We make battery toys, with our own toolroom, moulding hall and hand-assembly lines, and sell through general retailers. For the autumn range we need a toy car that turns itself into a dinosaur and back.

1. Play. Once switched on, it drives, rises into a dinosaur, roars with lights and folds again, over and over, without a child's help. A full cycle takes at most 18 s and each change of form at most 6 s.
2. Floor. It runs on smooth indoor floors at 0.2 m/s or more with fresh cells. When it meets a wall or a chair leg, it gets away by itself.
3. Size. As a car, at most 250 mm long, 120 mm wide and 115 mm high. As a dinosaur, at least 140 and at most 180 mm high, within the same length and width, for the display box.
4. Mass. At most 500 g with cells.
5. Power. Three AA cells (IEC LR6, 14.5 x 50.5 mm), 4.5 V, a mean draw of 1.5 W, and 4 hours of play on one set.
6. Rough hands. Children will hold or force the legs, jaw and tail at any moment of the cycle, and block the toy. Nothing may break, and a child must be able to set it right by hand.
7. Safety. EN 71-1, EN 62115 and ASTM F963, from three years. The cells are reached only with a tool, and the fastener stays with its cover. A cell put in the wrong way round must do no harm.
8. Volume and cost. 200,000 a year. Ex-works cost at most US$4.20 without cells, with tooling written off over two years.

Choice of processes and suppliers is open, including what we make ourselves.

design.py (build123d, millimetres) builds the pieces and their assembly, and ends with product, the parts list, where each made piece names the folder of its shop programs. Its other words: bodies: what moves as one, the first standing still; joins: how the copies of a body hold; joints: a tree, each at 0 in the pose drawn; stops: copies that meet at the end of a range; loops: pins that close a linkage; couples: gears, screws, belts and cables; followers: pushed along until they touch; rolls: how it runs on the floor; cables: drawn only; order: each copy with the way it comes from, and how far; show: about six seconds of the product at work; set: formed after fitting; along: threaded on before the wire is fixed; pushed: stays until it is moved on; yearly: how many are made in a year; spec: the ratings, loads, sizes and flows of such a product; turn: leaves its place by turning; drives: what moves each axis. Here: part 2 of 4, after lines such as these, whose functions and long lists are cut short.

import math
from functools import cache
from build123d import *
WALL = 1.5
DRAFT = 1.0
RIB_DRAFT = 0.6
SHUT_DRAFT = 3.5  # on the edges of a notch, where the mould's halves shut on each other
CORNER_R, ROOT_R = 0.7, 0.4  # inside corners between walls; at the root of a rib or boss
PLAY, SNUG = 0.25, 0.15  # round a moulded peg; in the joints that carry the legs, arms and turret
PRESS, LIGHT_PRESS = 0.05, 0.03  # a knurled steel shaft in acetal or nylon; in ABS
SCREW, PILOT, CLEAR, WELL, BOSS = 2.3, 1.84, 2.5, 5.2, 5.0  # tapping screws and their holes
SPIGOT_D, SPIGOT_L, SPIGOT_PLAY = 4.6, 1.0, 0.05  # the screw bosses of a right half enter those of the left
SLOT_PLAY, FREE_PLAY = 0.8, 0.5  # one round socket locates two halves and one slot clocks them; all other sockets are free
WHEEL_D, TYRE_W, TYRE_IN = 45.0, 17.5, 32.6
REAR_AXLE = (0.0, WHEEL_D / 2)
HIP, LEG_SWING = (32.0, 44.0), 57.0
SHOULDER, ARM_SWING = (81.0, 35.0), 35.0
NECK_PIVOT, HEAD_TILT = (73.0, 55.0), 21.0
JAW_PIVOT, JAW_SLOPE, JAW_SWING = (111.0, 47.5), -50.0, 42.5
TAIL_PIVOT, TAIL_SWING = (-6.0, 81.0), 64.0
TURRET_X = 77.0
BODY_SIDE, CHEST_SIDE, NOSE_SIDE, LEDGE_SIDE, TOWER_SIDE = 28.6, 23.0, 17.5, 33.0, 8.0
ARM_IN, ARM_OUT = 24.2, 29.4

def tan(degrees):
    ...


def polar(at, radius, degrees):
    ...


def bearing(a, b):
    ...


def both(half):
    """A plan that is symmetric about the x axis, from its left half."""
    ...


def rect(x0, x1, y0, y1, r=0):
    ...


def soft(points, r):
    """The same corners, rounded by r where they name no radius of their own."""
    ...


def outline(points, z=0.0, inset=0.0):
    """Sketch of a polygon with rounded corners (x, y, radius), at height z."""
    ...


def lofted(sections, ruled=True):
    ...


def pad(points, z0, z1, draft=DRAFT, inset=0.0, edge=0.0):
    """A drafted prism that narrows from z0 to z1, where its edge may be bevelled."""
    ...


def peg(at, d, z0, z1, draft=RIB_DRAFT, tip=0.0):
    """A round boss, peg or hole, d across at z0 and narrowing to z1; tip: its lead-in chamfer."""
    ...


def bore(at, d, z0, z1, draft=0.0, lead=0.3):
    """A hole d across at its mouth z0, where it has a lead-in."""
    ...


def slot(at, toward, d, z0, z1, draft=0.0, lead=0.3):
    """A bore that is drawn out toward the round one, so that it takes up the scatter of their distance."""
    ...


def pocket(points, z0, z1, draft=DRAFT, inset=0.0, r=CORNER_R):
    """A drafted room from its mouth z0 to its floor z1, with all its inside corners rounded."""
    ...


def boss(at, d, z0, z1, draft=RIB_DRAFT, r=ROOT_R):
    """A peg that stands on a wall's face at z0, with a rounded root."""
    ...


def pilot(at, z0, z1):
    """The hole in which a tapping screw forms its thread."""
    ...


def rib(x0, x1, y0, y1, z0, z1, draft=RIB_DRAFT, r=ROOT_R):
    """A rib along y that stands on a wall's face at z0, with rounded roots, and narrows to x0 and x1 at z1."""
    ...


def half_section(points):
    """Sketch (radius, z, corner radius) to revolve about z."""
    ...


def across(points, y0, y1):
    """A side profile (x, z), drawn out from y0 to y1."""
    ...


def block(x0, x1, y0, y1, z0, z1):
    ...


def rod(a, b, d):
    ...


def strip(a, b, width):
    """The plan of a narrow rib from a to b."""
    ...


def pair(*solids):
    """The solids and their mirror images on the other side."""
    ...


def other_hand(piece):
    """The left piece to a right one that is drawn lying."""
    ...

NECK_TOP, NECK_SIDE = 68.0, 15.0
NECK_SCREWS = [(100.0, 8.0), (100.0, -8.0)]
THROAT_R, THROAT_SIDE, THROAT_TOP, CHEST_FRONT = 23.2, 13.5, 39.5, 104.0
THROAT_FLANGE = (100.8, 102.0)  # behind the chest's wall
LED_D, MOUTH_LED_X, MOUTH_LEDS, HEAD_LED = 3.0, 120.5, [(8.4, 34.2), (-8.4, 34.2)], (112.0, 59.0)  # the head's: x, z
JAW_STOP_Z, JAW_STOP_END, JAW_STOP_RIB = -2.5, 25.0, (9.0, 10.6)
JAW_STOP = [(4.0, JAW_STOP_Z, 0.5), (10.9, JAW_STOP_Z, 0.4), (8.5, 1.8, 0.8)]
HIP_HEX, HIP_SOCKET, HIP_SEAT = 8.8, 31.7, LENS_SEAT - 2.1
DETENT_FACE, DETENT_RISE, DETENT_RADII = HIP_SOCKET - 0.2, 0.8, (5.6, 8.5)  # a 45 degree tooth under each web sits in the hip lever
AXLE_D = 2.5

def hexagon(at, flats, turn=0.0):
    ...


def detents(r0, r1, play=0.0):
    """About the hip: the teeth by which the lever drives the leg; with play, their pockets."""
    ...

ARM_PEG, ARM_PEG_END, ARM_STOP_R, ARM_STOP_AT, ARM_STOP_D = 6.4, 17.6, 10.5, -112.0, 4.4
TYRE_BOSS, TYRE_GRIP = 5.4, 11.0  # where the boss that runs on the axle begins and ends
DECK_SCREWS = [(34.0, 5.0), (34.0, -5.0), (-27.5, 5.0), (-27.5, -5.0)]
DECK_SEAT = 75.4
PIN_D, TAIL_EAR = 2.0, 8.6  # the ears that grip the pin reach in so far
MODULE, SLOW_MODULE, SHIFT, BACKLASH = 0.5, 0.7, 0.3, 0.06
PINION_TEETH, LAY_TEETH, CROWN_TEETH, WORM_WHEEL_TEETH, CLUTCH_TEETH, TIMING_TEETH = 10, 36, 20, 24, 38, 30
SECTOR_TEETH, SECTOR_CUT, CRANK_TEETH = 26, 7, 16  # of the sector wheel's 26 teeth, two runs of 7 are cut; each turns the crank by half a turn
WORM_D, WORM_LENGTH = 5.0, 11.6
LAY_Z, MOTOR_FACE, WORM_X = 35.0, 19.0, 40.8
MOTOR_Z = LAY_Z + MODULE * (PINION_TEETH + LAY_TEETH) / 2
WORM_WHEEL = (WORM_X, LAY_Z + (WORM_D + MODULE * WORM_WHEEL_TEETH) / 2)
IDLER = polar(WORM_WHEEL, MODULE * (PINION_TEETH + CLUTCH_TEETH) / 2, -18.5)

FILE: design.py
# The crank stands on the line of the lever's chord, so half a turn swings the legs through their range.
THROW, ROD_LENGTH, LEVER_MID = 10.0, 14.5, -17.0
LEVER_R = THROW / math.sin(math.radians(LEG_SWING / 2))
CRANK = polar(polar(HIP, THROW / tan(LEG_SWING / 2), LEVER_MID), ROD_LENGTH, LEVER_MID + 90)
CRANK_ANGLE = LEVER_MID + 270  # as a dinosaur
CAM_BASE, CAM_NOSE, PRONG_OFFSET = 9.0, 3.3, 3.5
JAW_ARM, JAW_ARM_AT, JAW_CRANK, JAW_CRANK_AT = 10.0, 298.5, 13.3, 250.0  # on the hip lever, folded; on the jaw lever, open
TAIL_ARM, TAIL_ARM_AT, TAIL_CRANK, TAIL_CRANK_AT = 13.0, 120.0, 10.7, 282.0
BOX_SIDE, BOX_WALL = 11.8, 1.4
CRANK_IN, CRANK_OUT, ROD_IN, ROD_OUT, LEVER_IN, LEVER_OUT = 12.2, 15.2, 15.9, 18.7, 18.9, 21.9
LINK_T, LINK_PEG, CRANK_PIN, EYE_R, CRANK_HUB, CRANK_HEX = 2.5, 4.2, 4.6, 4.0, 7.4, 4.6
HIP_PIN_D, HIP_HUB = 4.0, 17.4
BOX_POSTS, BOX_SCREWS, BOX_DOWEL = [(5.0, 47.0), (77.0, 43.5)], [(13.8, 33.0), (40.0, 56.0), (60.5, 28.6)], (82.0, 41.0)
BOX_LOCATOR = BOX_SCREWS[1]  # the spigot nearest the gears; the dowel, in a slot, clocks the halves
DRIVE_WHEEL_D, DRIVE_WHEEL_W, DRIVE_TRACK = 19.0, 3.8, 24.2
TURRET_D, TURRET_TOP, TURRET_NECK = 34.6, 19.5, 5.6


def meeting(a, ra, b, rb):
    """The point ra from a and rb from b, on the left of the line from a to b."""
    d = math.dist(a, b)
    return polar(a, ra, bearing(a, b) + math.degrees(math.acos((ra**2 + d**2 - rb**2) / (2 * ra * d))))


SECTOR_SPAN = SLOW_MODULE * (SECTOR_TEETH + CRANK_TEETH) / 2
SECTOR = meeting(CRANK, SECTOR_SPAN, IDLER, SLOW_MODULE * (PINION_TEETH + TIMING_TEETH) / 2)

# ---------------------------------------------------------------- Black body, drawn lying, and chassis
LYING = Rot(90, 0, 0)
REAR_SEAM, FRONT_SEAM, BODY_TOP = 23.9, 12.0, 70.5
TRUNK = [(-21, 18), (54, 18), (55, 6), (66, 6), (66.5, 58, 4), (64, BODY_TOP, 1.5), (-32, BODY_TOP, 2), (-32, 43, 3)]
CHEST = [(57, 6.5), (101.3, 6.5), (101.5, 19), (CHEST_FRONT, 22.5, 1), (CHEST_FRONT, 39.2, 1), (88, 39.2, 4), (80, 51, 6), (77, 59.5, 3), (57, 63)]
NOSE = [(74, 34), (CHEST_FRONT - 0.2, 34), (CHEST_FRONT - 0.2, 39.9), (126, 39.9, 2), (119.6, 53.4, 4), (110, 56, 6), (74, 56)]
LEDGE = soft([(-39.6, 60), (-36, 54.6), (17, 54.6), (17, 60.6), (-33, 63)], 1.2)
TOWER = [(-21, 66), (11, 66), (9, 76, 2), (1.4, 76.2), (-1.0, 86.7, 4.2), (-10.0, 86.7, 4.2), (-16.6, 80), (-20.2, 79.4, 2.5)]
SHOULDER_RIBS, SHOULDER_RIB_AT = [(13.6, 17.6), (12.4, 20.0), (11.2, 22.2)], (66.0, 53.6)  # radius, reach out from the middle
CHEST_PANEL = soft([(90, 37), (101.6, 37.4), (101.6, 22), (99, 17), (88.5, 13), (85.5, 19), (90, 29, 8)], 0.8)
BACK_RIBS, CHEST_RIB = [((46.5, 69), (48.6, 61)), ((48.3, 69), (50.4, 61))], ((70.2, 38), (68.8, 19))
CHASSIS_SCREWS = [(-16.0, 24.3, REAR_SEAM), (62.0, 24.5, FRONT_SEAM), (96.0, 18.0, FRONT_SEAM)]
BODY_SCREWS = [(-25.0, 49.0), (96.4, 24.0), (98.0, 49.6)]
BODY_CLOCK, BODY_LOCATOR = BODY_SCREWS[0], BODY_SCREWS[2]
UPRIGHT_PILOTS = [*[(x, side, seam - 0.2, seam + 7.6) for x, side, seam in CHASSIS_SCREWS], *[(x, side, DECK_SEAT + 0.1, DECK_SEAT - 5.6) for x, side in DECK_SCREWS if side > 0]]  # x, y, mouth, end
REAR_LENS_AT, REAR_LENS_H, REAR_LENS_SIDE = (-26.5, 30.5), 9.0, 21.0
REAR_SLOPE = bearing(TRUNK[0], TRUNK[-1][:2])
JAW_JOURNAL, TAIL_JOURNAL = 5.2, 6.4
OUTRIGGER_W, OUTRIGGER_Z = 7.0, (19.8, 25.7)  # the chassis carries the rear axle out to the wheels; the body sits on these blocks


def under_seam():
    """All that lies under the seam of the right half; its draft makes the seam a very flat V."""
    dip = BODY_SIDE * tan(RIB_DRAFT)
    return pad([(-50, REAR_SEAM - dip), (55.0, REAR_SEAM - dip), (57.0, FRONT_SEAM - dip), (125, FRONT_SEAM - dip), (125, -5), (-50, -5)], 0, 42, -RIB_DRAFT)


def body_form(wall=0.0):
    def step(points, side):
        return pad(points, -bool(wall), side - wall, RIB_DRAFT, wall, 0.35 if wall else 0.9)

    return step(TRUNK, BODY_SIDE).fuse(step(CHEST, CHEST_SIDE), step(NOSE, NOSE_SIDE), step(LEDGE, LEDGE_SIDE), step(TOWER, TOWER_SIDE))


def on_rear_slope(solid):
    """From a frame with x along the rear wall and y into the body."""
    return solid.moved(Pos(*REAR_LENS_AT) * Rot(0, 0, REAR_SLOPE + 180))


def notch(points, side):
    """An opening in a body half, from the middle out to side, where it has its size; it widens toward the middle."""
    return pad(points, side, 0, -SHUT_DRAFT)


def outrigger_notch():
    return pad(rect(-OUTRIGGER_W / 2 - 0.08, OUTRIGGER_W / 2 + 0.08, 20, OUTRIGGER_Z[1] + 0.02), BODY_SIDE - 2, BODY_SIDE + 1, 0)


def jaw_stop():
    """The lug behind the jaw's ear, with a rounded root."""
    lug, land = pad(JAW_STOP, JAW_STOP_END, NOSE_SIDE - 0.3, -RIB_DRAFT), pad(JAW_STOP, NOSE_SIDE - 0.5, NOSE_SIDE, 0, -1.3 * ROOT_R)
    rooted = lug + land
    return rooted.fillet(ROOT_R, new_edges(lug, land, combined=rooted)).moved(Pos(*JAW_PIVOT))


@cache
def body_half():
    """What the two halves share."""
    posts = [peg(at, 6.0, BOX_SIDE + 0.1, BODY_SIDE, -RIB_DRAFT) for at in BOX_POSTS]
    bearings = [boss(HIP, HIP_HUB + 3.1, BODY_SIDE - WALL, LEVER_OUT + 0.1, r=CORNER_R), peg(NECK_PIVOT, 5.0, NECK_SIDE + 0.4, BODY_SIDE, -RIB_DRAFT), peg(SHOULDER, ARM_PEG + 3, ARM_PEG_END + 0.2, BODY_SIDE, -RIB_DRAFT)]
    lugs = [pad(rect(x - 2.4, x + 2.4, seam - 1, seam + 10), side - 2.5, BODY_SIDE, -RIB_DRAFT) for x, side, seam in CHASSIS_SCREWS]
    keepers = [pad(rect(THROAT_FLANGE[0] - 1.55, THROAT_FLANGE[0] - 0.05, 29.5, 40), THROAT_SIDE - 0.5, BODY_SIDE, -RIB_DRAFT), on_rear_slope(pad(rect(-3, 3, WALL + 1.7, WALL + 2.9), REAR_LENS_SIDE - 1, BODY_SIDE, -RIB_DRAFT))]
    openings = [notch([(62.2, 57.7), (78, 50.2), (87.8, 50.2), (87.8, 75), (67.2, 75), (67.2, 67.4), (62.2, 67.4)], NECK_SIDE + 0.4),
                notch(rect(101.3, CHEST_FRONT + 0.6, 23.8, 42.5), THROAT_SIDE + 0.1), notch(rect(100, 119.5, 37, 43), 6.6),
                on_rear_slope(pad(rect(-REAR_LENS_H / 2 - 0.2, REAR_LENS_H / 2 + 0.2, -1, WALL + 0.8), 0, REAR_LENS_SIDE + 0.1, RIB_DRAFT)), outrigger_notch()]
    post_hole = (3.5, BOX_SIDE + 0.1, CHEST_SIDE - WALL - 0.5, RIB_DRAFT)
    x, z = HEAD_LED
    led_seat = [rod((x, low, 0), (x, high, 0), d) for low, high, d in ((52, z, LED_D + 0.3), (z - 0.05, z + 1.05, LED_D + 0.9), (z, z + 6, LED_D + 0.06))]
    ends = [polar(SHOULDER, ARM_STOP_R, ARM_STOP_AT + ARM_SWING * k / 2) for k in range(3)]
    with BuildPart() as part:
        add(body_form())
        add([peg(SHOULDER_RIB_AT, 2 * r, 0, side, DRAFT, 0.7) for r, side in SHOULDER_RIBS])
        add([pad(CHEST_PANEL, CHEST_SIDE - 0.1, CHEST_SIDE + 0.4, 55), peg(SHOULDER, ARM_PEG + 3.6, CHEST_SIDE - 0.5, ARM_IN - 0.05), pad(rect(x - 3.2, x + 3.2, 54.2, z + 2.6), 0, 3.4, RIB_DRAFT)])
        add([*[pad(strip(*ends, 0.8), BODY_SIDE - 0.5, BODY_SIDE + 0.3, 10) for ends in BACK_RIBS], pad(strip(*CHEST_RIB, 0.9), CHEST_SIDE - 0.5, CHEST_SIDE + 0.3, 10)])
        add([pad(rect(x - 2.6, x + 2.6, BODY_TOP - 1, DECK_SEAT + 0.03), 0, side + 2.8, RIB_DRAFT) for x, side in DECK_SCREWS if side > 0])
        add(jaw_stop())
        add(body_form(WALL) - [*posts, *bearings, *lugs, *keepers], mode=Mode.SUBTRACT)
        add([under_seam(), *openings, *led_seat, peg(CRANK, 2 * (THROW + EYE_R + 0.7), 0, ROD_OUT + 2.5, RIB_DRAFT, 1.0)], mode=Mode.SUBTRACT)
        add([bore(HIP, HIP_HUB + PLAY, LEVER_OUT + 0.1, BODY_SIDE + 1, RIB_DRAFT), bore(SHOULDER, ARM_PEG + SNUG, ARM_IN - 0.05, ARM_PEG_END, RIB_DRAFT), bore(JAW_PIVOT, JAW_JOURNAL + PLAY, NOSE_SIDE - WALL, 19),
             bore(TAIL_PIVOT, TAIL_JOURNAL + PLAY, TOWER_SIDE - WALL, 10), slot(*BOX_POSTS, *post_hole), bore(BOX_POSTS[1], *post_hole)], mode=Mode.SUBTRACT)
        with BuildSketch(Plane.XY.offset(19)):
            SlotArc(Edge.make_three_point_arc(*ends), ARM_STOP_D + 0.1)
        extrude(amount=6, mode=Mode.SUBTRACT)
        add([LYING.inverse() * pilot((x, -side), mouth, end) for x, side, mouth, end in UPRIGHT_PILOTS], mode=Mode.SUBTRACT)
    return part.part


def screw_side(at):
    """How wide the body is where a screw joins its halves."""
    return BODY_SIDE if at[0] < 60 else CHEST_SIDE if at[1] < 40 else NOSE_SIDE


def screw_well(at, side, locator, clock=None):
    """In a left half: the socket for the right half's spigot, the screw's hole and the well for its head. The socket is close at the locator, a slot at the clock, and else free."""
    d = SPIGOT_D + (SPIGOT_PLAY if at in (locator, clock) else FREE_PLAY)
    socket = slot(at, locator, d, 0, SPIGOT_L, lead=0.25) if at == clock else bore(at, d, 0, SPIGOT_L, lead=0.25)
    return [socket, peg(at, CLEAR if at == locator else SCREW + FREE_PLAY, 0, SPIGOT_L + WALL, 0), peg(at, WELL - 0.4, SPIGOT_L + WALL, side, -RIB_DRAFT)]


def make_right_body():
    with BuildPart() as part:
        add(body_half())
        add([peg(at, SPIGOT_D, -SPIGOT_L, screw_side(at) - 0.6, -RIB_DRAFT) for at in BODY_SCREWS])
        add([pilot(at, -SPIGOT_L, 14) for at in BODY_SCREWS], mode=Mode.SUBTRACT)
        add(bore(NECK_PIVOT, PIN_D - LIGHT_PRESS, NECK_SIDE + 0.4, CHEST_SIDE - 2), mode=Mode.SUBTRACT)
    return part.part


def make_left_body():
    with BuildPart() as part:
        add(body_half())
        add([peg(at, WELL + 1.8, 0, screw_side(at) - 0.6, -RIB_DRAFT) for at in BODY_SCREWS])
        add([hole for at in BODY_SCREWS for hole in screw_well(at, screw_side(at) + 1, BODY_LOCATOR, BODY_CLOCK)], mode=Mode.SUBTRACT)
        add(peg(NECK_PIVOT, PIN_D + PLAY, NECK_SIDE, BODY_SIDE, -RIB_DRAFT), mode=Mode.SUBTRACT)
    return other_hand(part.part)


def make_rear_lens():
    with BuildPart() as part:
        extrude(outline(rect(-REAR_LENS_H / 2 + 0.1, REAR_LENS_H / 2 - 0.1, -REAR_LENS_SIDE, REAR_LENS_SIDE, 3)), amount=WALL + 0.9, taper=DRAFT)
        extrude(outline(rect(-REAR_LENS_H / 2 - 1.2, REAR_LENS_H / 2 + 1.2, -REAR_LENS_SIDE - 1.4, REAR_LENS_SIDE + 1.4, 1)), amount=-1.1)  # flange
        add(pad(rect(-REAR_LENS_H / 2, REAR_LENS_H / 2, -REAR_LENS_SIDE, REAR_LENS_SIDE, 3), -1.1, WALL - 0.4, DRAFT, 1.4), mode=Mode.SUBTRACT)
    return part.part


FLOOR_Z, SHELF_Z, BAY_ROOF, BAY_SIDE, BAY_X = 4.5, 7.5, 21.0, 27.2, (2.8, 50.6)
CELL_XS, CELL_Z, CELL_D, CELL_L = [11.5, 26.7, 41.9], 13.5, 14.3, 50.3  # IEC LR6 (AA)
PLUS_SIDES = [1, -1, 1]  # where each cell's plus end lies
CONTACT_T, CONTACT_Y, CONTACT_W, CONTACT_TONGUE = 0.25, 26.75, 6.0, 4.0
GUARD_PROUD, GUARD_FOOT = 0.55, 9.4  # ribs beside each plus contact pass the 5.5 mm pip and stop the flat end of a reversed cell
CRADLE_Y, CELL_SEAT = 11.0, 14.5
DOOR = rect(1.3, 51.4, -28.7, 28.7, 1)
DOOR_SCREW, DOOR_TABS, TAB_END = (-5.6, 0.0), [16.0, -16.0], 54.0  # the tabs reach 2.4 mm over their ledge
DOOR_THREAD, NUT_FLATS, NUT_H, NUT_Z = 2.5, 5.0, 2.0, 11.2  # ISO 4032 M2.5
NUT_STOCK, NUT_LIP, NUT_LIP_BORE = 2.0, 0.8, 3.6  # the pocket is moulded so much deeper than the nut, and its rim is heat-staked into a lip
RETAINER_D, RETAINER_BORE, RETAINER_T = 4.5, 2.0, 0.4  # behind the door's lug, on the screw's waist
RING_D, RING_BORE = 46.0, 36.0
SWITCH_AT, SWITCH_Z, SWITCH_THROW, SWITCH_EARS, SWITCH_EAR_T = (-5.0, 15.6), 11.0, 3.0, 7.5, 0.4
STUD_D, STUD_PROUD, STUD_HEAD_D, STUD_HEAD_H = 1.9, 2.9, 3.2, 1.0  # a stud through each of the switch's ears is heat-staked into a head
SPEAKER_AT, SPEAKER_D, SPEAKER_Z, SPEAKER_H, DUCT_D = (-6.0, -10.0), 27.0, 25.0, 4.6, 21.6
SWITCH_RECESS, REAR_PANEL = rect(-9.4, -1.4, 10.2, 21.4, 1), rect(-21.6, -13.2, 1.6, 19, 1)
SOUND_SLOTS = [(-2.0, 6.0), (-4.8, 10.0), (-7.6, 12.0)]  # x, length
BOARD_AT, BOARD_SIZE, BOARD_T, BOARD_PEG, PEG_HOLE = (7.5, 19.4, 28.0), (39.0, 13.4), 1.2, (17.2, 4.2), 2.0  # its screw is in the middle
CHASSIS_PARTING = REAR_SEAM + 0.5
FRONT_PLATE = both([(50, 28.5), (64.6, 28.5, 3), (67.6, 23.4, 4), (92, 23.2, 20), (101.3, 21.6, 3)])


def rear_tub(wall=0.0):
    rings = [(SPEAKER_Z + 1, -24.4), (21.0, -23.4), (SHELF_Z + wall, -11.4 - 0.7 * wall)]
    return lofted([outline(rect(x, 4, -27.9 - 0.03 * z, 27.9 + 0.03 * z, 2.5), z + 0.5 * wall * (z > 10), wall) for z, x in rings])


def pip_guard(x, side):
    gap = CONTACT_W / 2 + 0.1
    return [pad(rect(x + way * (gap - 0.1), x + way * (gap + 1.3), side * (CONTACT_Y - GUARD_PROUD - 0.08), side * 29), BAY_ROOF + 1, GUARD_FOOT, RIB_DRAFT).moved(Pos(way * 0.05, 0)) for way in (1, -1)]


def polarity_marks(x, side):
    """A plus and a minus, sunk in the bay's roof over each cell."""
    bars = [(3, 0.6, side), (0.6, 3, side), (3, 0.6, -side)]
    return [pad(rect(x - w, x + w, 18 * end - h, 18 * end + h), BAY_ROOF - 1, BAY_ROOF + 0.3, 0) for w, h, end in bars]


def speaker_duct():
    """A closed tube from the sound slots up to the speaker's rim, and three horns that centre it."""
    tube = peg(SPEAKER_AT, DUCT_D + 2.6, SPEAKER_Z, SHELF_Z + 1, -RIB_DRAFT) - peg(SPEAKER_AT, DUCT_D, SPEAKER_Z, SHELF_Z)
    r = SPEAKER_D / 2 + 0.1
    horn = pad(rect(DUCT_D / 2 + 0.6, r + 1.3, -0.6, 0.6), SPEAKER_Z + 2, SHELF_Z + 1, -RIB_DRAFT) - across([(5, SPEAKER_Z), (r, SPEAKER_Z), (r, SPEAKER_Z + 1.6), (r + 0.4, SPEAKER_Z + 2.1), (5, SPEAKER_Z + 2.1)], -2, 2)
    inside = rear_tub(0.5).fuse(block(0, 20, -27.5, 27.5, SHELF_Z, 30), block(-22, 20, -27.5, 27.5, 22, 30))
    return tube.fuse(*[horn.moved(Pos(*SPEAKER_AT) * Rot(0, 0, a)) for a in (30, 150, 270)]) & inside


def make_chassis(staked=True):
    """Heat-staked over the door's nut and the switch's ears once these are in; before that, it is as it leaves the mould."""
    top, inner = SPEAKER_Z + 1, BODY_SIDE - WALL + 0.1
    wells = [(x, side * y, seam) for x, y, seam in CHASSIS_SCREWS for side in (1, -1)]
    cells = list(zip(CELL_XS, PLUS_SIDES))
    ring = [(RING_D / 2, SHELF_Z + 0.5), (RING_D / 2 - 0.2, FLOOR_Z), (RING_D / 2 - 1.6, FLOOR_Z), (RING_BORE / 2, 10), (RING_BORE / 2 - 0.1, 11.2), (RING_BORE / 2 + 1.4, 11.2), (RING_D / 2 - 2.2, SHELF_Z + WALL)]
    saddles = pair(pad(rect(BAY_X[0] - 1, BAY_X[1] + 1, CRADLE_Y - 0.7, CRADLE_Y + 0.7), BAY_ROOF + 1, CELL_Z + 2.4) - [rod((x, -30, CELL_Z), (x, 30, CELL_Z), CELL_SEAT) for x in CELL_XS])
    seats = pair(*[pad(rect(x - CONTACT_W / 2 - 0.2, x + CONTACT_W / 2 + 0.2, 25, CONTACT_Y + CONTACT_T + 0.01), BAY_ROOF - 1, BAY_ROOF, 0) for x in CELL_XS])  # square, for the contacts' shoulders
    beside_slots = [pad(rect(BAY_X[1] - 3, BAY_X[1], y - 4.5, y + 4.5), FLOOR_Z, BAY_ROOF, RIB_DRAFT) for y in DOOR_TABS]  # square, for the tool's shut-off
    bay = pocket(rect(*BAY_X, -BAY_SIDE, BAY_SIDE), FLOOR_Z, BAY_ROOF, RIB_DRAFT).fuse(*seats, *beside_slots) - [*saddles, *[guard for cell in cells for guard in pip_guard(*cell)]]
    housing = rib(BAY_X[0] - 1.4, BAY_X[1] + 1.4, -40, 40, SHELF_Z + WALL, BAY_ROOF + WALL, DRAFT, CORNER_R)
    ledges = [pad(rect(51, TAB_END + 1.5, y - 4.6, y + 4.6, 1), SHELF_Z + 1, FLOOR_Z) for y in DOOR_TABS]
    room = rear_tub(WALL).fuse(pad(rect(-5, 56, -27.1, 27.1), top + 1, SHELF_Z + 2, RIB_DRAFT), pocket(FRONT_PLATE, top + 1, SHELF_Z + WALL, DRAFT, WALL)) - housing
    room -= [peg((x, y), WELL + 2.2, top, SHELF_Z, -DRAFT) for x, y, _ in wells]
    outrigger = [pad(rect(-OUTRIGGER_W / 2, OUTRIGGER_W / 2, inner, TYRE_IN + TYRE_BOSS - 0.3), CHASSIS_PARTING, z, RIB_DRAFT) for z in OUTRIGGER_Z]
    tongues = [pad(rect(x - 1, x + 1, y - 3.7, y - 2.55), seam - 1, seam + 1.8, RIB_DRAFT, edge=0.3) for x, y, seam in CHASSIS_SCREWS[:2]]  # beside the body's lugs
    board_peg = (BOARD_AT[0] + BOARD_PEG[0], BOARD_AT[1] + BOARD_PEG[1])
    ears = [(SWITCH_AT[0], SWITCH_AT[1] + side * SWITCH_EARS) for side in (1, -1)]
    ear_top, nut_top = SWITCH_Z + SWITCH_EAR_T, NUT_Z + NUT_H
    studs = [peg(at, STUD_HEAD_D, ear_top, ear_top + STUD_HEAD_H, 0, 0.3) if staked else peg(at, STUD_D, ear_top, ear_top + STUD_PROUD, RIB_DRAFT, 0.3) for at in ears]
    pocket_top, rim_top = (nut_top, nut_top + NUT_LIP) if staked else (nut_top + NUT_STOCK, nut_top + NUT_STOCK)
    with BuildPart() as part:
        add([pad(rect(-0.3, 53.8, -30.6, 30.6, 1.5), top, FLOOR_Z), rear_tub(), pad(FRONT_PLATE, top, SHELF_Z), *ledges])
        add([room, *pair(pad(REAR_PANEL, SHELF_Z, top) - rear_tub().moved(Pos(0, 0, 0.4))), pad(SWITCH_RECESS, SHELF_Z - 1, SHELF_Z + 0.3)], mode=Mode.SUBTRACT)
        add(pair(pad(rect(-50, 125, -5, 40), 0, 42, 0).moved(LYING) - LYING * under_seam()), mode=Mode.SUBTRACT)
        add(pair(*outrigger, *tongues))
        add(peg((TURRET_X, 0), RING_D - 4, 3, 14, 0), mode=Mode.SUBTRACT)
        revolve(Pos(TURRET_X, 0) * half_section(ring), Axis((TURRET_X, 0, 0), (0, 0, 1)))
        add((boss((TURRET_X, 0), RING_D - 0.05, SHELF_Z, SHELF_Z - 1.5, 3.3, CORNER_R) - peg((TURRET_X, 0), RING_D - 1, 3, 14, 0)) & pad(FRONT_PLATE, top, FLOOR_Z))
        add([speaker_duct(), peg(DOOR_SCREW, NUT_FLATS + 3.4, SPEAKER_Z - 0.2, SHELF_Z + 1, -RIB_DRAFT)])
        add([boss(BOARD_AT[:2], BOSS, BAY_ROOF + WALL, BOARD_AT[2]), boss(board_peg, 3.6, BAY_ROOF + WALL, BOARD_AT[2], r=0.3), peg(board_peg, PEG_HOLE - 0.1, BOARD_AT[2], BOARD_AT[2] + 2, 0, 0.3)])
        add([*[peg(at, 3.0, SHELF_Z + 1, SWITCH_Z) for at in ears], *[peg(at, STUD_D, SWITCH_Z - 0.5, ear_top, 0) for at in ears], *studs])
        add([bay, pad(DOOR, FLOOR_Z, FLOOR_Z + WALL, DRAFT, -0.2), pad(rect(-1, 3.5, -4.8, 4.8), FLOOR_Z, SHELF_Z)], mode=Mode.SUBTRACT)
        add([pad(rect(50, TAB_END + 0.1, y - 3.1, y + 3.1), FLOOR_Z + WALL, top, -SHUT_DRAFT) for y in DOOR_TABS], mode=Mode.SUBTRACT)
        add(pair(*[pad(rect(x - CONTACT_TONGUE / 2 - 0.05, x + CONTACT_TONGUE / 2 + 0.05, 26, CONTACT_Y + CONTACT_T + 0.01), BAY_ROOF - 0.5, top, 0) for x in CELL_XS]), mode=Mode.SUBTRACT)
        add([bar for cell in cells for bar in polarity_marks(*cell)], mode=Mode.SUBTRACT)
        add([peg((x, y), WELL, FLOOR_Z, seam - WALL, RIB_DRAFT) for x, y, seam in wells], mode=Mode.SUBTRACT)
        add([*[peg((x, y), CLEAR, seam - 2, seam + 1, 0) for x, y, seam in wells], pilot(BOARD_AT[:2], BOARD_AT[2], 22.4)], mode=Mode.SUBTRACT)
        add([peg(DOOR_SCREW, RETAINER_D + 0.2, SHELF_Z, SHELF_Z + RETAINER_T + 0.1, 0), peg(DOOR_SCREW, DOOR_THREAD + 0.3, SHELF_Z, NUT_Z, 0)], mode=Mode.SUBTRACT)
        add([pad(hexagon(DOOR_SCREW, NUT_FLATS - 0.06), NUT_Z, pocket_top, 0), peg(DOOR_SCREW, NUT_LIP_BORE, NUT_Z, rim_top, 0), peg(DOOR_SCREW, NUT_FLATS + 1, rim_top, top, -RIB_DRAFT)], mode=Mode.SUBTRACT)
        add([pad(rect(SWITCH_AT[0] - 2.5, SWITCH_AT[0] + 2.5, SWITCH_AT[1] - 4.1, SWITCH_AT[1] + 4.1), SHELF_Z - 1, SHELF_Z + WALL, 0),
             *[pad(rect(x - 0.7, x + 0.7, -15 - length / 2, -15 + length / 2, 0.6), SHELF_Z - 1, SHELF_Z + WALL, 0) for x, length in SOUND_SLOTS]], mode=Mode.SUBTRACT)
        r, low = AXLE_D / 2 + 0.2, REAR_AXLE[1] - AXLE_D / 2 - 0.2
        add([across([(-r - 0.06, top), (-r, low, r), (r, low, r), (r + 0.06, top)], -inner, inner), *[axle_bore(side) for side in (1, -1)]], mode=Mode.SUBTRACT)
    return part.part


def axle_bore(side):
    return rod((REAR_AXLE[0], side * (BODY_SIDE - WALL + 0.1), REAR_AXLE[1]), (REAR_AXLE[0], side * 60, REAR_AXLE[1]), AXLE_D + 0.12)

def make_battery_door():
    front, ledge = DOOR[1][0], FLOOR_Z + WALL + 0.05
    lug = [(2.5, FLOOR_Z), (-0.8, FLOOR_Z), (-1.6, SHELF_Z - WALL), (-8.6, SHELF_Z - WALL), (-8.6, SHELF_Z), (-0.6, SHELF_Z), (0.4, FLOOR_Z + WALL), (2.5, FLOOR_Z + WALL)]
    tab = [(50.2, FLOOR_Z + 1), (front, FLOOR_Z + 1), (front, ledge), (TAB_END - 0.4, ledge), (TAB_END, ledge + 0.4), (TAB_END, ledge + 1.7), (50.2, ledge + 1.7)]
    with BuildPart() as part:
        extrude(outline(DOOR, FLOOR_Z + WALL), amount=WALL, dir=(0, 0, -1))
        add([across(lug, -4.5, 4.5), *[across(tab, y - 2.9, y + 2.9) for y in DOOR_TABS]])
        add(pair(pad(rect(BAY_X[0] + 1, BAY_X[1] - 1, CRADLE_Y - 0.7, CRADLE_Y + 0.7), FLOOR_Z + 1, CELL_Z - CELL_SEAT / 2)))
        add([pad(rect(*sizes), FLOOR_Z, FLOOR_Z + 0.15, 0) for sizes in ((16, 34, -9, 9), (36, 44, -10, 10), (4, 12, -5, 5), (38, 47, -24, -17))], mode=Mode.SUBTRACT)  # label fields
        add(peg(DOOR_SCREW, DOOR_THREAD + 0.2, FLOOR_Z, SHELF_Z, 0), mode=Mode.SUBTRACT)
    return part.part


def make_switch_knob():
    with BuildPart() as part:
        extrude(outline(rect(-3.2, 3.2, -4.2, 4.2, 0.6), SHELF_Z + WALL + 0.1), amount=1.1)
        add(pad(rect(-2.25, 2.25, -2.3, 2.3, 0.5), SHELF_Z + WALL + 0.5, 5.6, RIB_DRAFT, edge=0.3))
        add(pad(rect(-1, 1, -1, 1), SHELF_Z + WALL + 1.2, 7.2, 0), mode=Mode.SUBTRACT)  # grips the switch's lever
    return part.part


KNUCKLE_R, KNUCKLE_RIBS = 9.4, [3.0, 8.0, 13.0]
NECK_FOOT = 55.95
PRONG_LEAN = bearing(CRANK, NECK_PIVOT) - math.degrees(math.acos((CAM_BASE + PRONG_OFFSET) / math.dist(CRANK, NECK_PIVOT)))  # of the face that rides on the cam


def make_neck():
    """Carries the skull; its prong rides on the left crank's cam, and its feet rest on the body's nose."""
    touch = polar(CRANK, CAM_BASE, PRONG_LEAN)
    tip, root = polar(touch, 7.5, PRONG_LEAN - 90), polar(touch, 11.2, PRONG_LEAN + 90)
    back, front, top = root[0] + 0.8, HEAD_LED[0] - 4.2, NECK_PIVOT[1] + KNUCKLE_R
    roof = [(back, top - 1.0), (NECK_PIVOT[0], top + 0.3, 8), (78, top - 1.4, 2), (86, NECK_TOP, 4), (front, NECK_TOP)]
    cheek = [*roof, (front - 0.4, 62.4), (106.4, NECK_FOOT), (101.6, NECK_FOOT), (100.6, 61), (86, 58, 4), (76.5, 50.4, 3), polar(tip, 3.6, PRONG_LEAN) + (1,), polar(tip, 1, PRONG_LEAN), polar(tip, 1, PRONG_LEAN + 90), root]
    walls = pad(rect(50, 120, -NECK_SIDE - 0.2, NECK_SIDE + 0.2), 36, 70, RIB_DRAFT)
    room = pad(rect(40, 125, -12.65, 12.65), 35, 70, RIB_DRAFT) & across([(40, 30), (40, 60), *[(p[0] + 0.2, p[1] - WALL, *p[2:]) for p in roof[:4]], (125, NECK_TOP - WALL), (125, 30)], -20, 20)
    with BuildPart() as part:
        extrude(Plane.XZ * outline(cheek), amount=20, both=True)
        add(walls, mode=Mode.INTERSECT)
        add([room, across([(50, 30), (50, 51.2), (80, 51.2), (80, 30)], -20, 0)], mode=Mode.SUBTRACT)
        add(pair(*[across([(back + 0.6, top - 1.3), (back + 0.8, top + 0.1), (NECK_PIVOT[0], top + 1.3, 8), (78, top - 0.6), (78.1, top - 1.7), (NECK_PIVOT[0], top - 0.4)], y - 0.9, y + 0.9) for y in KNUCKLE_RIBS]))
        add([peg(at, CLEAR, 65, 69, 0) for at in NECK_SCREWS], mode=Mode.SUBTRACT)
        add(rod((NECK_PIVOT[0], -20, NECK_PIVOT[1]), (NECK_PIVOT[0], 20, NECK_PIVOT[1]), PIN_D + 0.2), mode=Mode.SUBTRACT)
    return part.part


# ---------------------------------------------------------------- Gearbox, drawn lying
BOX = [(-7.6, 37.4, 1.5), (9.2, 37.4, CORNER_R), (9.6, 29.4, 3), (18.6, 29.4, CORNER_R), (19, 23.6, 1.5), (29.5, 23.6, 2), (33, 26.2, 2), (68, 26, 2), (70.5, TURRET_TOP, 1.5), (83.5, TURRET_TOP, 1.5), (85.2, 28, 2),
       (85.2, 45, 3), (79, 48, CORNER_R), (76.6, 58.4, 2.5), (62.6, 56.7, CORNER_R), (58.6, 62, 4), (32.4, 62, 8), (31, 55.7, CORNER_R), (-7.6, 55.7, 1.5)]
LAY_ENDS = (17.7, 85.3)  # the worm's thrust goes through the shaft's rear end into a rib
LAY_RIBS = [(LAY_ENDS[0] - 0.7, 37.0), (MOTOR_FACE + 0.75, 55.0), (WORM_X - WORM_LENGTH / 2 - 1, 37.6)]  # x and top of each cross rib
TURRET_COLLAR = 28.4
BOX_INNER = BOX_SIDE - BOX_WALL
WORM_PINION_END, GEAR_PIN_L, HIP_PIN_END, HIP_BOSS = 6.0, 21.4, 30.0, 5.0
IDLER_JOURNALS, SECTOR_JOURNALS = (6.6, 3.6), (5.0, 4.0)  # right, left
WIRE_CLIPS, WIRE_Z, WIRE_Y = [36.0, 52.0, 70.0, 82.0], 29.2, BOX_SIDE + 1.6


@cache
def gearbox_half():
    """What the two halves share: walls, cradle, the half bearings along their parting, and the collar on which the hip lever bears."""
    ribs = [rib(x - 0.6, x + 0.6, 22, top, BOX_INNER, 0) for x, top in LAY_RIBS]
    collar = rib(TURRET_COLLAR - 1.3, TURRET_COLLAR - 0.05, -86, -66, BOX_INNER, 0).rotate(Axis.Z, 90)
    bosses = [*[boss(at, WELL + 2, BOX_INNER, 0) for at in BOX_SCREWS], boss(BOX_DOWEL, 5.2, BOX_INNER, 0), boss(HIP, HIP_PIN_D + 3.5, BOX_INNER, HIP_BOSS)]
    thrust = peg(HIP, HIP_HUB + 1.2, BOX_SIDE - 0.5, LEVER_IN - 0.1) - peg(HIP, HIP_HUB - 1.8, BOX_SIDE - 0.5, LEVER_IN, -RIB_DRAFT)
    thrust &= pad([HIP, polar(HIP, 20, 146), polar(HIP, 20, 214)], BOX_SIDE - 1, LEVER_IN, RIB_DRAFT)
    with BuildPart() as part:
        add([pad(BOX, 0, BOX_SIDE, RIB_DRAFT, edge=0.5), pad(rect(84, LAY_ENDS[1] + 1.4, LAY_Z - 2.4, LAY_Z + 2.4), 0, 2.6, RIB_DRAFT), peg(BOX_SCREWS[2], WELL + 2.2, 0, BOX_SIDE)])
        add(pocket(BOX, -1, BOX_INNER, RIB_DRAFT, BOX_WALL, 0.6) - [*ribs, collar, *bosses], mode=Mode.SUBTRACT)
        add([thrust, *[peg(at, 3.4, BOX_SIDE - 0.5, BOX_SIDE + 4, RIB_DRAFT, 0.4) for at in BOX_POSTS]])
        add([rod((LAY_ENDS[0] - 0.1, LAY_Z, 0), (LAY_ENDS[1] + 0.1, LAY_Z, 0), PIN_D + 0.12), rod((18, MOTOR_Z, 0), (22, MOTOR_Z, 0), 6.1), rod((-9, MOTOR_Z, 0), (-5, MOTOR_Z, 0), 10.1),
             LYING.inverse() * peg((TURRET_X, 0), TURRET_NECK + SNUG, TURRET_TOP - 0.1, TURRET_COLLAR + 0.5), pad(rect(-9, -5, MOTOR_Z - 1.6, MOTOR_Z + 1.6), 0, 9, SHUT_DRAFT),
             bore(CRANK, CRANK_HUB + SNUG, BOX_SIDE, BOX_INNER, lead=0.2), peg(NECK_PIVOT, PIN_D + 0.7, BOX_SIDE, BOX_INNER, 0)], mode=Mode.SUBTRACT)
    return part.part


def journal_holes(hand):
    return [bore(at, ends[hand] + SNUG, BOX_INNER, BOX_SIDE, lead=0.2) for at, ends in ((IDLER, IDLER_JOURNALS), (SECTOR, SECTOR_JOURNALS))]


def make_right_gearbox():
    """Its foot holds the speaker down."""
    foot = pad(rect(SPEAKER_AT[0] + 1, SPEAKER_AT[0] + 2.8, SPEAKER_Z + SPEAKER_H + 0.03, 38), 0, BOX_SIDE - 0.5, RIB_DRAFT)
    with BuildPart() as part:
        add(gearbox_half())
        add([foot, boss(WORM_WHEEL, 4.4, BOX_INNER, 2.2), peg(BOX_DOWEL, 2.4, 0, -2.4, 2, 0.3), *[peg(at, SPIGOT_D, 0, -SPIGOT_L, 0) for at in BOX_SCREWS]])
        add([pilot(at, -SPIGOT_L, 10) for at in BOX_SCREWS], mode=Mode.SUBTRACT)
        add([*journal_holes(0), bore(WORM_WHEEL, PIN_D + 0.14, 2.2, GEAR_PIN_L / 2 + 0.1, RIB_DRAFT), bore(HIP, HIP_PIN_D - LIGHT_PRESS, HIP_BOSS, BOX_SIDE), peg(BOX_DOWEL, 2.4, BOX_SIDE, WALL)], mode=Mode.SUBTRACT)
    return part.part


def make_left_gearbox():
    """Pairs of lugs on its wall pinch the LED leads."""
    clips = [pad(rect(x - 1.5, x + 1.5, WIRE_Z + way * 0.85, WIRE_Z + way * 2.05), BOX_SIDE - 0.6, BOX_SIDE + 3.4, RIB_DRAFT, edge=0.3) for x in WIRE_CLIPS for way in (1, -1)]
    with BuildPart() as part:
        add(gearbox_half())
        add([*clips, boss(WORM_WHEEL, 4.3, BOX_INNER, WORM_PINION_END + 0.2)])
        add([*[hole for at in BOX_SCREWS for hole in screw_well(at, BOX_SIDE, BOX_LOCATOR)], slot(BOX_DOWEL, BOX_LOCATOR, 2.4 + SPIGOT_PLAY, 0, 9, RIB_DRAFT)], mode=Mode.SUBTRACT)
        add([*journal_holes(1), bore(WORM_WHEEL, PIN_D + 0.2, WORM_PINION_END + 0.2, GEAR_PIN_L / 2 + 0.1, RIB_DRAFT), bore(HIP, HIP_PIN_D + 0.12, HIP_BOSS, BOX_SIDE)], mode=Mode.SUBTRACT)
    return other_hand(part.part)


def gear(teeth, module, shift, z=0.0, backlash=BACKLASH):
    """Sketch of involute teeth, 20 degrees, with a tooth on the x axis."""
    pitch = module * teeth / 2
    base, root, tip = pitch * math.cos(math.radians(20)), pitch - (1.25 - shift) * module, pitch + (0.9 + shift) * module

    def flank(r, turn, side):
        roll = math.acos(min(base / r, 1))
        half = (math.pi / 2 + 2 * shift * tan(20) - backlash / module) / teeth + tan(20) - math.radians(20) - math.tan(roll) + roll
        return (*polar((0, 0), r, turn + side * math.degrees(half)), z)

    edges, foot = [], max(root, base - 0.1)
    for k in range(teeth):
        turn, on = 360 * k / teeth, 360 * (k + 1) / teeth
        radii = (foot, (foot + tip) / 2, tip)
        edges += [Edge.make_three_point_arc(*[flank(r, turn, -1) for r in radii]), Edge.make_line(flank(tip, turn, -1), flank(tip, turn, 1)),
                  Edge.make_three_point_arc(*[flank(r, turn, 1) for r in radii[::-1]]),
                  Edge.make_three_point_arc(flank(foot, turn, 1), (*polar((0, 0), root, (turn + on) / 2), z), flank(foot, on, -1))]
    return Face(Wire(edges))


PINION_W, LAY_GEAR_W = 4.0, 3.0
RUNNING = PIN_D + 0.1


def make_pinion():
    with BuildPart() as part:
        extrude(gear(PINION_TEETH, MODULE, SHIFT), amount=PINION_W)
        add(bore((0, 0), PIN_D - PRESS, 0, PINION_W, lead=0.15), mode=Mode.SUBTRACT)
    return part.part


def make_lay_gear():
    with BuildPart() as part:
        extrude(gear(LAY_TEETH, MODULE, -SHIFT), amount=LAY_GEAR_W)
        add(peg((0, 0), 14, LAY_GEAR_W, LAY_GEAR_W / 2, 5), mode=Mode.SUBTRACT)
        add(peg((0, 0), 5, LAY_GEAR_W, -2.4, 0))
        add(bore((0, 0), PIN_D - PRESS, -2.4, LAY_GEAR_W), mode=Mode.SUBTRACT)
    return part.part


CROWN_ROOT, CROWN_BACK, CROWN_HUB = -0.75, -2.0, -4.0  # from the pitch plane
CROWN_HUB_R = TURRET_NECK / 2 + 1.0  # the turret hangs by this hub on the gearbox's collar when the toy rears


def make_crown_gear():
    inner, outer, tip = 4.7, 5.9, 0.33
    tooth = lofted([Plane.YZ * outline([(-root, CROWN_ROOT - 0.05), (root, CROWN_ROOT - 0.05), (land, tip), (-land, tip)], r) for r, root, land in ((inner, 0.51, 0.18), (outer, 0.82, 0.1))])
    with BuildPart() as part:
        revolve(half_section([(0, CROWN_ROOT), (outer + 0.15, CROWN_ROOT), (outer + 0.15, CROWN_BACK), (CROWN_HUB_R + 0.1, CROWN_BACK), (CROWN_HUB_R, CROWN_HUB), (0, CROWN_HUB)]), Axis.Z)
        add([tooth.rotate(Axis.Z, 360 * k / CROWN_TEETH) for k in range(CROWN_TEETH)])
        add(bore((0, 0), PIN_D - PRESS, CROWN_HUB, CROWN_ROOT), mode=Mode.SUBTRACT)
    return part.part


def make_worm():
    """One start, right-handed, 5.7 degrees of lead: it holds the pose when the power is off."""
    lead, r = math.pi * MODULE, WORM_D / 2
    root, tip = r - 1.2 * MODULE, r + 0.9 * MODULE
    gap = [(radius, way * (lead / 4 + BACKLASH + (radius - r) * tan(20))) for radius, way in ((root, -1), (tip + 0.1, -1), (tip + 0.1, 1), (root, 1))]
    turn = Solid.sweep(half_section(gap), Wire([Edge.make_helix(lead, lead, r)]), is_frenet=True)
    with BuildPart() as part:
        with Locations(Rot(0, 0, 40)):
            Cylinder(tip, WORM_LENGTH)
        for k in range(-5, 5):
            add(turn.moved(Pos(0, 0, k * lead)), mode=Mode.SUBTRACT)
        add([peg((0, 0), PIN_D - PRESS, -WORM_LENGTH / 2, 0, 0), peg((0, 0), PIN_D + 0.02, 0, WORM_LENGTH / 2, -RIB_DRAFT)], mode=Mode.SUBTRACT)
    return part.part


def make_worm_wheel():
    with BuildPart() as part:
        extrude(gear(WORM_WHEEL_TEETH, MODULE, 0, -1.5), amount=3.0)
        extrude(gear(PINION_TEETH, MODULE, SHIFT, 1.5), amount=WORM_PINION_END - 1.5)
        add(peg((0, 0), 4.6, -1.5, -2.0, 0))
        add(peg((0, 0), RUNNING - 0.02, -2.0, WORM_PINION_END, -RIB_DRAFT), mode=Mode.SUBTRACT)
    return part.part


# The overload clutch is one sub-assembly on the idler, drawn with z to the left. Its wheel lifts off the idler's face teeth along a round shank, so nothing
# slides under torque. Lifting the toy takes up to 0.1 N m at the crank, and the stalled motor gives 0.29; the clutch lets go at 0.15 greased and 0.24 dry.
CLUTCH_HUB, CLUTCH_BACK, CLUTCH_FACE, TIMING_IN, GEARS_OUT = 1.0, 3.7, 5.7, 7.1, 9.9
IDLER_FLANGE, SHANK_D, SHANK_END, CAP_SEAT = (CLUTCH_FACE + 0.05, TIMING_IN - 0.3), 4.85, -8.5, -7.0
FACE_TEETH, FACE_RISE, FACE_FLANK, FACE_RADII = 6, 0.5, 35.0, (3.2, 5.0)
SPRINGS = {  # outside diameter, wire, working coils, free length, fitted length
    "Clutch spring": (6.6, 0.8, 5, 13.8, CLUTCH_HUB - CAP_SEAT),  # 25 N
    "Hip spring": (14.2, 1.5, 2.5, 13.3, 10.3),  # 30 N
    "Cell spring": (5.4, 0.45, 3, 7.5, 2 * CONTACT_Y - CELL_L),  # 3.7 to 5.2 N on a cell of 49.2 to 50.5
}


def face_teeth(r0, r1, play=0.0):
    """Radial teeth whose flanks ride out under an overload; with play, their grooves."""
    mean, face = sum(FACE_RADII) / 2, IDLER_FLANGE[0]
    land, foot = 0.25, 0.25 + (FACE_RISE + 0.05) / tan(FACE_FLANK)
    sections = [[(-foot * r / mean - play, face), (foot * r / mean + play, face), (land * r / mean + play, CLUTCH_FACE - FACE_RISE - play), (-land * r / mean - play, CLUTCH_FACE - FACE_RISE - play)] for r in (r0, r1)]
    tooth = lofted([Plane.YZ * outline(points, r) for points, r in zip(sections, (r0, r1))])
    return [tooth.rotate(Axis.Z, 360 * k / FACE_TEETH) for k in range(FACE_TEETH)]


def make_idler():
    face, back = IDLER_FLANGE
    with BuildPart() as part:
        extrude(gear(PINION_TEETH, SLOW_MODULE, SHIFT, back), amount=BOX_INNER - 0.1 - back)
        add([peg((0, 0), 2 * FACE_RADII[1] + 0.6, back, face, 0), peg((0, 0), SHANK_D, face, SHANK_END, RIB_DRAFT, 0.3), peg((0, 0), IDLER_JOURNALS[1], BOX_INNER - 0.1, BOX_SIDE, 0, 0.3)])
        add(face_teeth(*FACE_RADII))
        add([pilot((0, 0), SHANK_END, -0.8), peg((0, 0), 1.4, BOX_SIDE, 0.6)], mode=Mode.SUBTRACT)
    return part.part


def make_clutch_wheel():
    with BuildPart() as part:
        extrude(gear(CLUTCH_TEETH, MODULE, -SHIFT, CLUTCH_BACK), amount=CLUTCH_FACE - CLUTCH_BACK)
        add(peg((0, 0), SHANK_D + 2.1, CLUTCH_BACK, CLUTCH_HUB, 0))
        add([*face_teeth(2.0, FACE_RADII[1] + 0.8, 0.02), peg((0, 0), SHANK_D + SNUG, CLUTCH_FACE, CLUTCH_HUB)], mode=Mode.SUBTRACT)
    return part.part


def make_clutch_cap():
    """Seats the spring, and is the idler's right journal."""
    with BuildPart() as part:
        add([peg((0, 0), IDLER_JOURNALS[0] + 1, CAP_SEAT, 0.1 - BOX_INNER), peg((0, 0), IDLER_JOURNALS[0], 0.1 - BOX_INNER, -BOX_SIDE, 0, 0.1)])
        add([bore((0, 0), SHANK_D - 0.22, CAP_SEAT, SHANK_END, lead=0.2), peg((0, 0), CLEAR, SHANK_END, -BOX_SIDE, 0), peg((0, 0), 4.6, -BOX_SIDE, SHANK_END - 1, 0)], mode=Mode.SUBTRACT)
    return part.part


def spring(name):
    outside, wire, _, _, fitted = SPRINGS[name]
    with BuildPart() as part:
        with BuildSketch():
            Circle(outside / 2)
            Circle(outside / 2 - wire, mode=Mode.SUBTRACT)
        extrude(amount=fitted)
    return part.part


def make_clutch_spring():
    return spring("Clutch spring")


def make_hip_spring():
    return spring("Hip spring")


def make_cell_spring():
    return spring("Cell spring")


# The timer, drawn lying. A run of teeth turns the crank shaft by half a turn; then the sector wheel's rim enters one of the shoe's two hollows and locks it.
# Of the wheel's 360 degrees each change of form takes 114.5, the car's run 101 and the dinosaur's stand 30.
CHANGE, CAR_DWELL, DINOSAUR_DWELL = 114.5, 101.0, 30.0
MESH_START, MESH_PHASE = 14.5, 13.0  # the first tooth meets the crank gear so far before the line of centres; the crank's tooth waits so far from it
LOCK_R, SHOE_R, WINDOW_R = 9.7, 7.0, 7.4
WINDOW_LEAD, WINDOW_TRAIL, WINDOW_SLANT = 10.0, 14.0, 12.0  # the rim is cut away so far before and behind a run of teeth
LOCK_IN, LOCK_OUT, LANE_GAP, TIMER_BACKLASH = 3.5, 5.4, 0.4, 0.13
TIMING_HEX, CRANK_SHAFT_D, CRANK_SEAT, SHAFT_END, CRANK_FLOOR = 5.6, 5.4, 10.15, 12.5, 1.1
RUN_ANGLE = (SECTOR_CUT - 1) * 360 / SECTOR_TEETH
LOCK_AT = bearing(CRANK, SECTOR) - CRANK_ANGLE  # on the crank shaft, from its cranks


def sector_window():
    """Room for the shoe to swing beside a run of teeth that starts on the x axis."""
    lead, trail, middle = WINDOW_LEAD, -RUN_ANGLE - WINDOW_TRAIL, -RUN_ANGLE / 2
    floor = [(*polar((0, 0), WINDOW_R, a), LOCK_IN) for a in (lead - WINDOW_SLANT, middle, trail + WINDOW_SLANT)]
    rim = [(*polar((0, 0), r, a), LOCK_IN) for r, a in ((LOCK_R + 0.05, trail), (15, trail), (15, middle), (15, lead), (LOCK_R + 0.05, lead))]
    sketch = Face(Wire([Edge.make_three_point_arc(*floor), *Wire.make_polygon([floor[2], *rim, floor[0]], close=False).edges()]))
    return Solid.extrude(sketch, (0, 0, LOCK_OUT + LANE_GAP - LOCK_IN))


def make_sector_wheel():
    """The dot beside the folding run is set toward the dot on the crank gear."""
    half, root = 180 / SECTOR_TEETH, SLOW_MODULE * (SECTOR_TEETH / 2 - 1.2)
    wedge = pad([(0, 0), *[polar((0, 0), 15, a) for a in (half, -RUN_ANGLE / 2, -RUN_ANGLE - half)]], LOCK_OUT, GEARS_OUT, 0)
    run = Solid.extrude(gear(SECTOR_TEETH, SLOW_MODULE, 0, LOCK_OUT, TIMER_BACKLASH), (0, 0, GEARS_OUT - LOCK_OUT)) & wedge
    run -= block(SLOW_MODULE * (SECTOR_TEETH / 2 + 0.9) - 0.2, 15, -1, 1, 0, 15)  # the first tooth is topped, so that it enters clear
    starts = (0, -CHANGE - CAR_DWELL)
    with BuildPart() as part:
        add([peg((0, 0), 2 * LOCK_R, LOCK_IN, LOCK_OUT, 0), peg((0, 0), 2 * root, LOCK_OUT, GEARS_OUT, 0), *[run.rotate(Axis.Z, a) for a in starts]])
        add([*[sector_window().rotate(Axis.Z, a) for a in starts], peg((0, 0), 2 * WINDOW_R - 2.4, GEARS_OUT, LOCK_OUT), peg(polar((0, 0), LOCK_R - 1.6, 2 * MESH_START), 1.2, LOCK_IN, LOCK_IN + 0.3, 0)], mode=Mode.SUBTRACT)
        add([peg((0, 0), 7.0, LOCK_IN, BOX_INNER - 0.1), peg((0, 0), SECTOR_JOURNALS[0], BOX_INNER - 0.1, BOX_SIDE, 0, 0.3)])
        add([peg((0, 0), 7.0, LOCK_IN, -TIMING_IN), pad(hexagon((0, 0), TIMING_HEX), -TIMING_IN, -GEARS_OUT, 0, edge=0.3), peg((0, 0), SECTOR_JOURNALS[1], -GEARS_OUT, -BOX_SIDE, 0, 0.3)])
        add(peg((0, 0), 2.6, BOX_SIDE, 1.2 - GEARS_OUT), mode=Mode.SUBTRACT)
    return part.part


def make_timing_gear():
    with BuildPart() as part:
        extrude(gear(TIMING_TEETH, SLOW_MODULE, -SHIFT, TIMING_IN), amount=GEARS_OUT - TIMING_IN)
        add(peg((0, 0), 8.6, GEARS_OUT, BOX_INNER - 0.1, 0))
        add(pad(hexagon((0, 0), TIMING_HEX + 0.06), TIMING_IN, BOX_INNER, 0), mode=Mode.SUBTRACT)
    return part.part


def keyed_hexagon(flats):
    """A hexagon with its corner on the x axis cut off: both cranks fit in one position only."""
    first, *rest = [Vector(p) for p in hexagon((0, 0), flats)]
    after, before = (first + (corner - first) * 0.35 for corner in (rest[0], rest[-1]))
    return [(p.X, p.Y) for p in (after, *rest, before)]


def make_crank_shaft():
    hollows = [peg(polar((0, 0), SECTOR_SPAN, LOCK_AT + a), 2 * LOCK_R + PLAY, LOCK_IN, LOCK_OUT + LANE_GAP, 0) for a in (0, 180)]
    with BuildPart() as part:
        extrude(gear(CRANK_TEETH, SLOW_MODULE, 0, LOCK_OUT, TIMER_BACKLASH).rotate(Axis.Z, LOCK_AT + MESH_PHASE), amount=GEARS_OUT - LOCK_OUT)
        add(peg((0, 0), 2 * SHOE_R, LOCK_IN, LOCK_OUT, 0))
        add([*hollows, peg((0, 0), 7.8, LOCK_IN, LOCK_OUT + 0.6), peg(polar((0, 0), SHOE_R - 1.4, LOCK_AT + 60), 1.2, LOCK_IN, LOCK_IN + 0.3, 0)], mode=Mode.SUBTRACT)
        add([peg((0, 0), CRANK_SHAFT_D + 0.3, LOCK_OUT + 1, -CRANK_SEAT, 0.5), peg((0, 0), CRANK_SHAFT_D + 1.6, GEARS_OUT, CRANK_SEAT, 0)])
        add([pad(keyed_hexagon(CRANK_HEX), end * CRANK_SEAT, end * SHAFT_END, 0) for end in (1, -1)])
        add([pilot((0, 0), end * SHAFT_END, end * 0.8) for end in (1, -1)], mode=Mode.SUBTRACT)
    return part.part


# ---------------------------------------------------------------- Cranks, rods and levers, drawn lying
def arm_sketch(r0, length, r1, z):
    """Sketch of a lever along x: two circles and their tangents."""
    a = math.degrees(math.acos((r0 - r1) / length))
    p = [(*polar(at, r, turn), z) for at, r, turn in (((0, 0), r0, a), ((0, 0), r0, 180), ((0, 0), r0, -a), ((length, 0), r1, -a), ((length, 0), r1, 0), ((length, 0), r1, a))]
    return Face(Wire([Edge.make_three_point_arc(*p[:3]), Edge.make_line(p[2], p[3]), Edge.make_three_point_arc(*p[3:]), Edge.make_line(p[5], p[0])]))


def make_crank():
    """Its web is the cam that throws the head back."""
    with BuildPart() as part:
        extrude(arm_sketch(CAM_BASE, THROW, CAM_NOSE, CRANK_IN), amount=CRANK_OUT - CRANK_IN)
        add([peg((0, 0), CRANK_HUB + 2, CRANK_IN, BOX_SIDE + 0.1, 0), peg((0, 0), CRANK_HUB, CRANK_IN, CRANK_SEAT, 0, 0.2)])
        add([peg((THROW, 0), 2 * CAM_NOSE - 0.2, CRANK_OUT, ROD_IN - 0.1, 0), peg((THROW, 0), CRANK_PIN, CRANK_OUT, ROD_OUT + 0.1, 0, 0.2)])
        add([pad(keyed_hexagon(CRANK_HEX + 0.05), CRANK_SEAT, SHAFT_END, 0), pilot((THROW, 0), ROD_OUT + 0.1, CRANK_IN)], mode=Mode.SUBTRACT)
        add([peg((0, 0), CLEAR, SHAFT_END, CRANK_OUT, 0), peg((0, 0), WELL - 0.4, CRANK_OUT, SHAFT_END + CRANK_FLOOR, DRAFT)], mode=Mode.SUBTRACT)
    return part.part


def make_lift_rod():
    """An eye for the crank pin, and a peg that points outward through the hip lever; a flanged screw closes each joint."""
    with BuildPart() as part:
        extrude(arm_sketch(EYE_R, ROD_LENGTH, EYE_R - 0.4, ROD_IN), amount=ROD_OUT - ROD_IN)
        add([peg((ROD_LENGTH, 0), CRANK_PIN + 2, ROD_OUT, LEVER_IN - 0.1, 0), peg((ROD_LENGTH, 0), CRANK_PIN, ROD_OUT, LEVER_OUT + 0.1, 0, 0.2)])
        add([bore((0, 0), CRANK_PIN + SNUG, ROD_IN, ROD_OUT), pilot((ROD_LENGTH, 0), LEVER_OUT + 0.1, ROD_IN)], mode=Mode.SUBTRACT)
    return part.part


# Each leg is screwed to a hip shaft, which runs on the steel pin through the gearbox. The lever rides on that shaft, and a spring between them holds it
# against the leg's four teeth. These carry 0.1 N m in lifting and ride out at 0.3, or 2.5 N on a bumper, also where the crank stands at dead centre.
HIP_SHANK, HIP_NOSE, HIP_FLANGE = 10.8, 15.0, (18.1, 19.3)
HIP_CUP = HIP_FLANGE[1] + SPRINGS["Hip spring"][4]


def make_hip_shaft():
    """The bore bears on four lands; the drafted grooves between them hold grease."""
    end = HIP_SEAT - WALL
    with BuildPart() as part:
        add([peg((0, 0), HIP_PIN_D + 3, HIP_FLANGE[0], HIP_NOSE), peg((0, 0), SPRINGS["Hip spring"][0] - 0.3, *HIP_FLANGE, 0), peg((0, 0), HIP_SHANK, HIP_FLANGE[1], HIP_SOCKET)])
        add(pad(hexagon((0, 0), HIP_HEX), HIP_SOCKET, end, RIB_DRAFT, edge=0.4))
        add([bore((0, 0), HIP_PIN_D + 0.1, HIP_NOSE, HIP_PIN_END + 0.5), peg((0, 0), HIP_PIN_D - 0.2, HIP_PIN_END, HIP_PIN_END + 3.3, 2), pilot((0, 0), end, end - 7.2)], mode=Mode.SUBTRACT)
        add([pad(rect(-2.5, 2.5, -1.1, 1.1, 0.4), HIP_NOSE, HIP_PIN_END + 0.5, RIB_DRAFT).rotate(Axis.Z, a) for a in (0, 90)], mode=Mode.SUBTRACT)
    return part.part


def hip_lever(arm, angle):
    """About the hip, as in the car form; its second arm works the jaw or the tail."""
    main, tip = LEVER_MID + LEG_SWING / 2, polar((0, 0), arm, angle)
    with BuildPart() as part:
        extrude([arm_sketch(6.5, LEVER_R, EYE_R + 0.2, LEVER_IN).rotate(Axis.Z, main), arm_sketch(6.7, arm, 3.0, LEVER_IN).rotate(Axis.Z, angle)], amount=LEVER_OUT - LEVER_IN)
        add([peg((0, 0), HIP_HUB, LEVER_IN, DETENT_FACE, RIB_DRAFT, 0.3), peg(tip, LINK_PEG + 0.8, LEVER_IN, CRANK_OUT - 0.1), peg(tip, LINK_PEG, CRANK_OUT, CRANK_IN, 0, 0.3)])
        add([peg((0, 0), SPRINGS["Hip spring"][0] + 0.6, LEVER_IN, HIP_CUP), peg((0, 0), HIP_SHANK - 0.22 + SNUG, HIP_CUP, DETENT_FACE, 0), *detents(4, HIP_HUB / 2 + 1, 0.02)], mode=Mode.SUBTRACT)
        add(bore(polar((0, 0), LEVER_R, main), CRANK_PIN + SNUG, LEVER_IN, LEVER_OUT), mode=Mode.SUBTRACT)
    return part.part


def make_right_hip_lever():
    return hip_lever(JAW_ARM, JAW_ARM_AT)


def make_left_hip_lever():
    return other_hand(hip_lever(TAIL_ARM, TAIL_ARM_AT))


JAW_LINK_ENDS = (polar(HIP, JAW_ARM, JAW_ARM_AT - LEG_SWING), polar(JAW_PIVOT, JAW_CRANK, JAW_CRANK_AT))
TAIL_LINK_ENDS = (polar(HIP, TAIL_ARM, TAIL_ARM_AT - LEG_SWING), polar(TAIL_PIVOT, TAIL_CRANK, TAIL_CRANK_AT))
LINK_FAR, CRANKED_ARM = 1.5, 1.2  # the far eye's place and half the thickness of the arm that it works
JAW_LINK_STEPS = [(59.6, CRANK_IN + 0.2), (68.6, LINK_FAR)]
TAIL_LINK_STEPS = [(14.0, -CRANK_IN - 0.2 - LINK_T), (28.0, -LINK_FAR - LINK_T)]
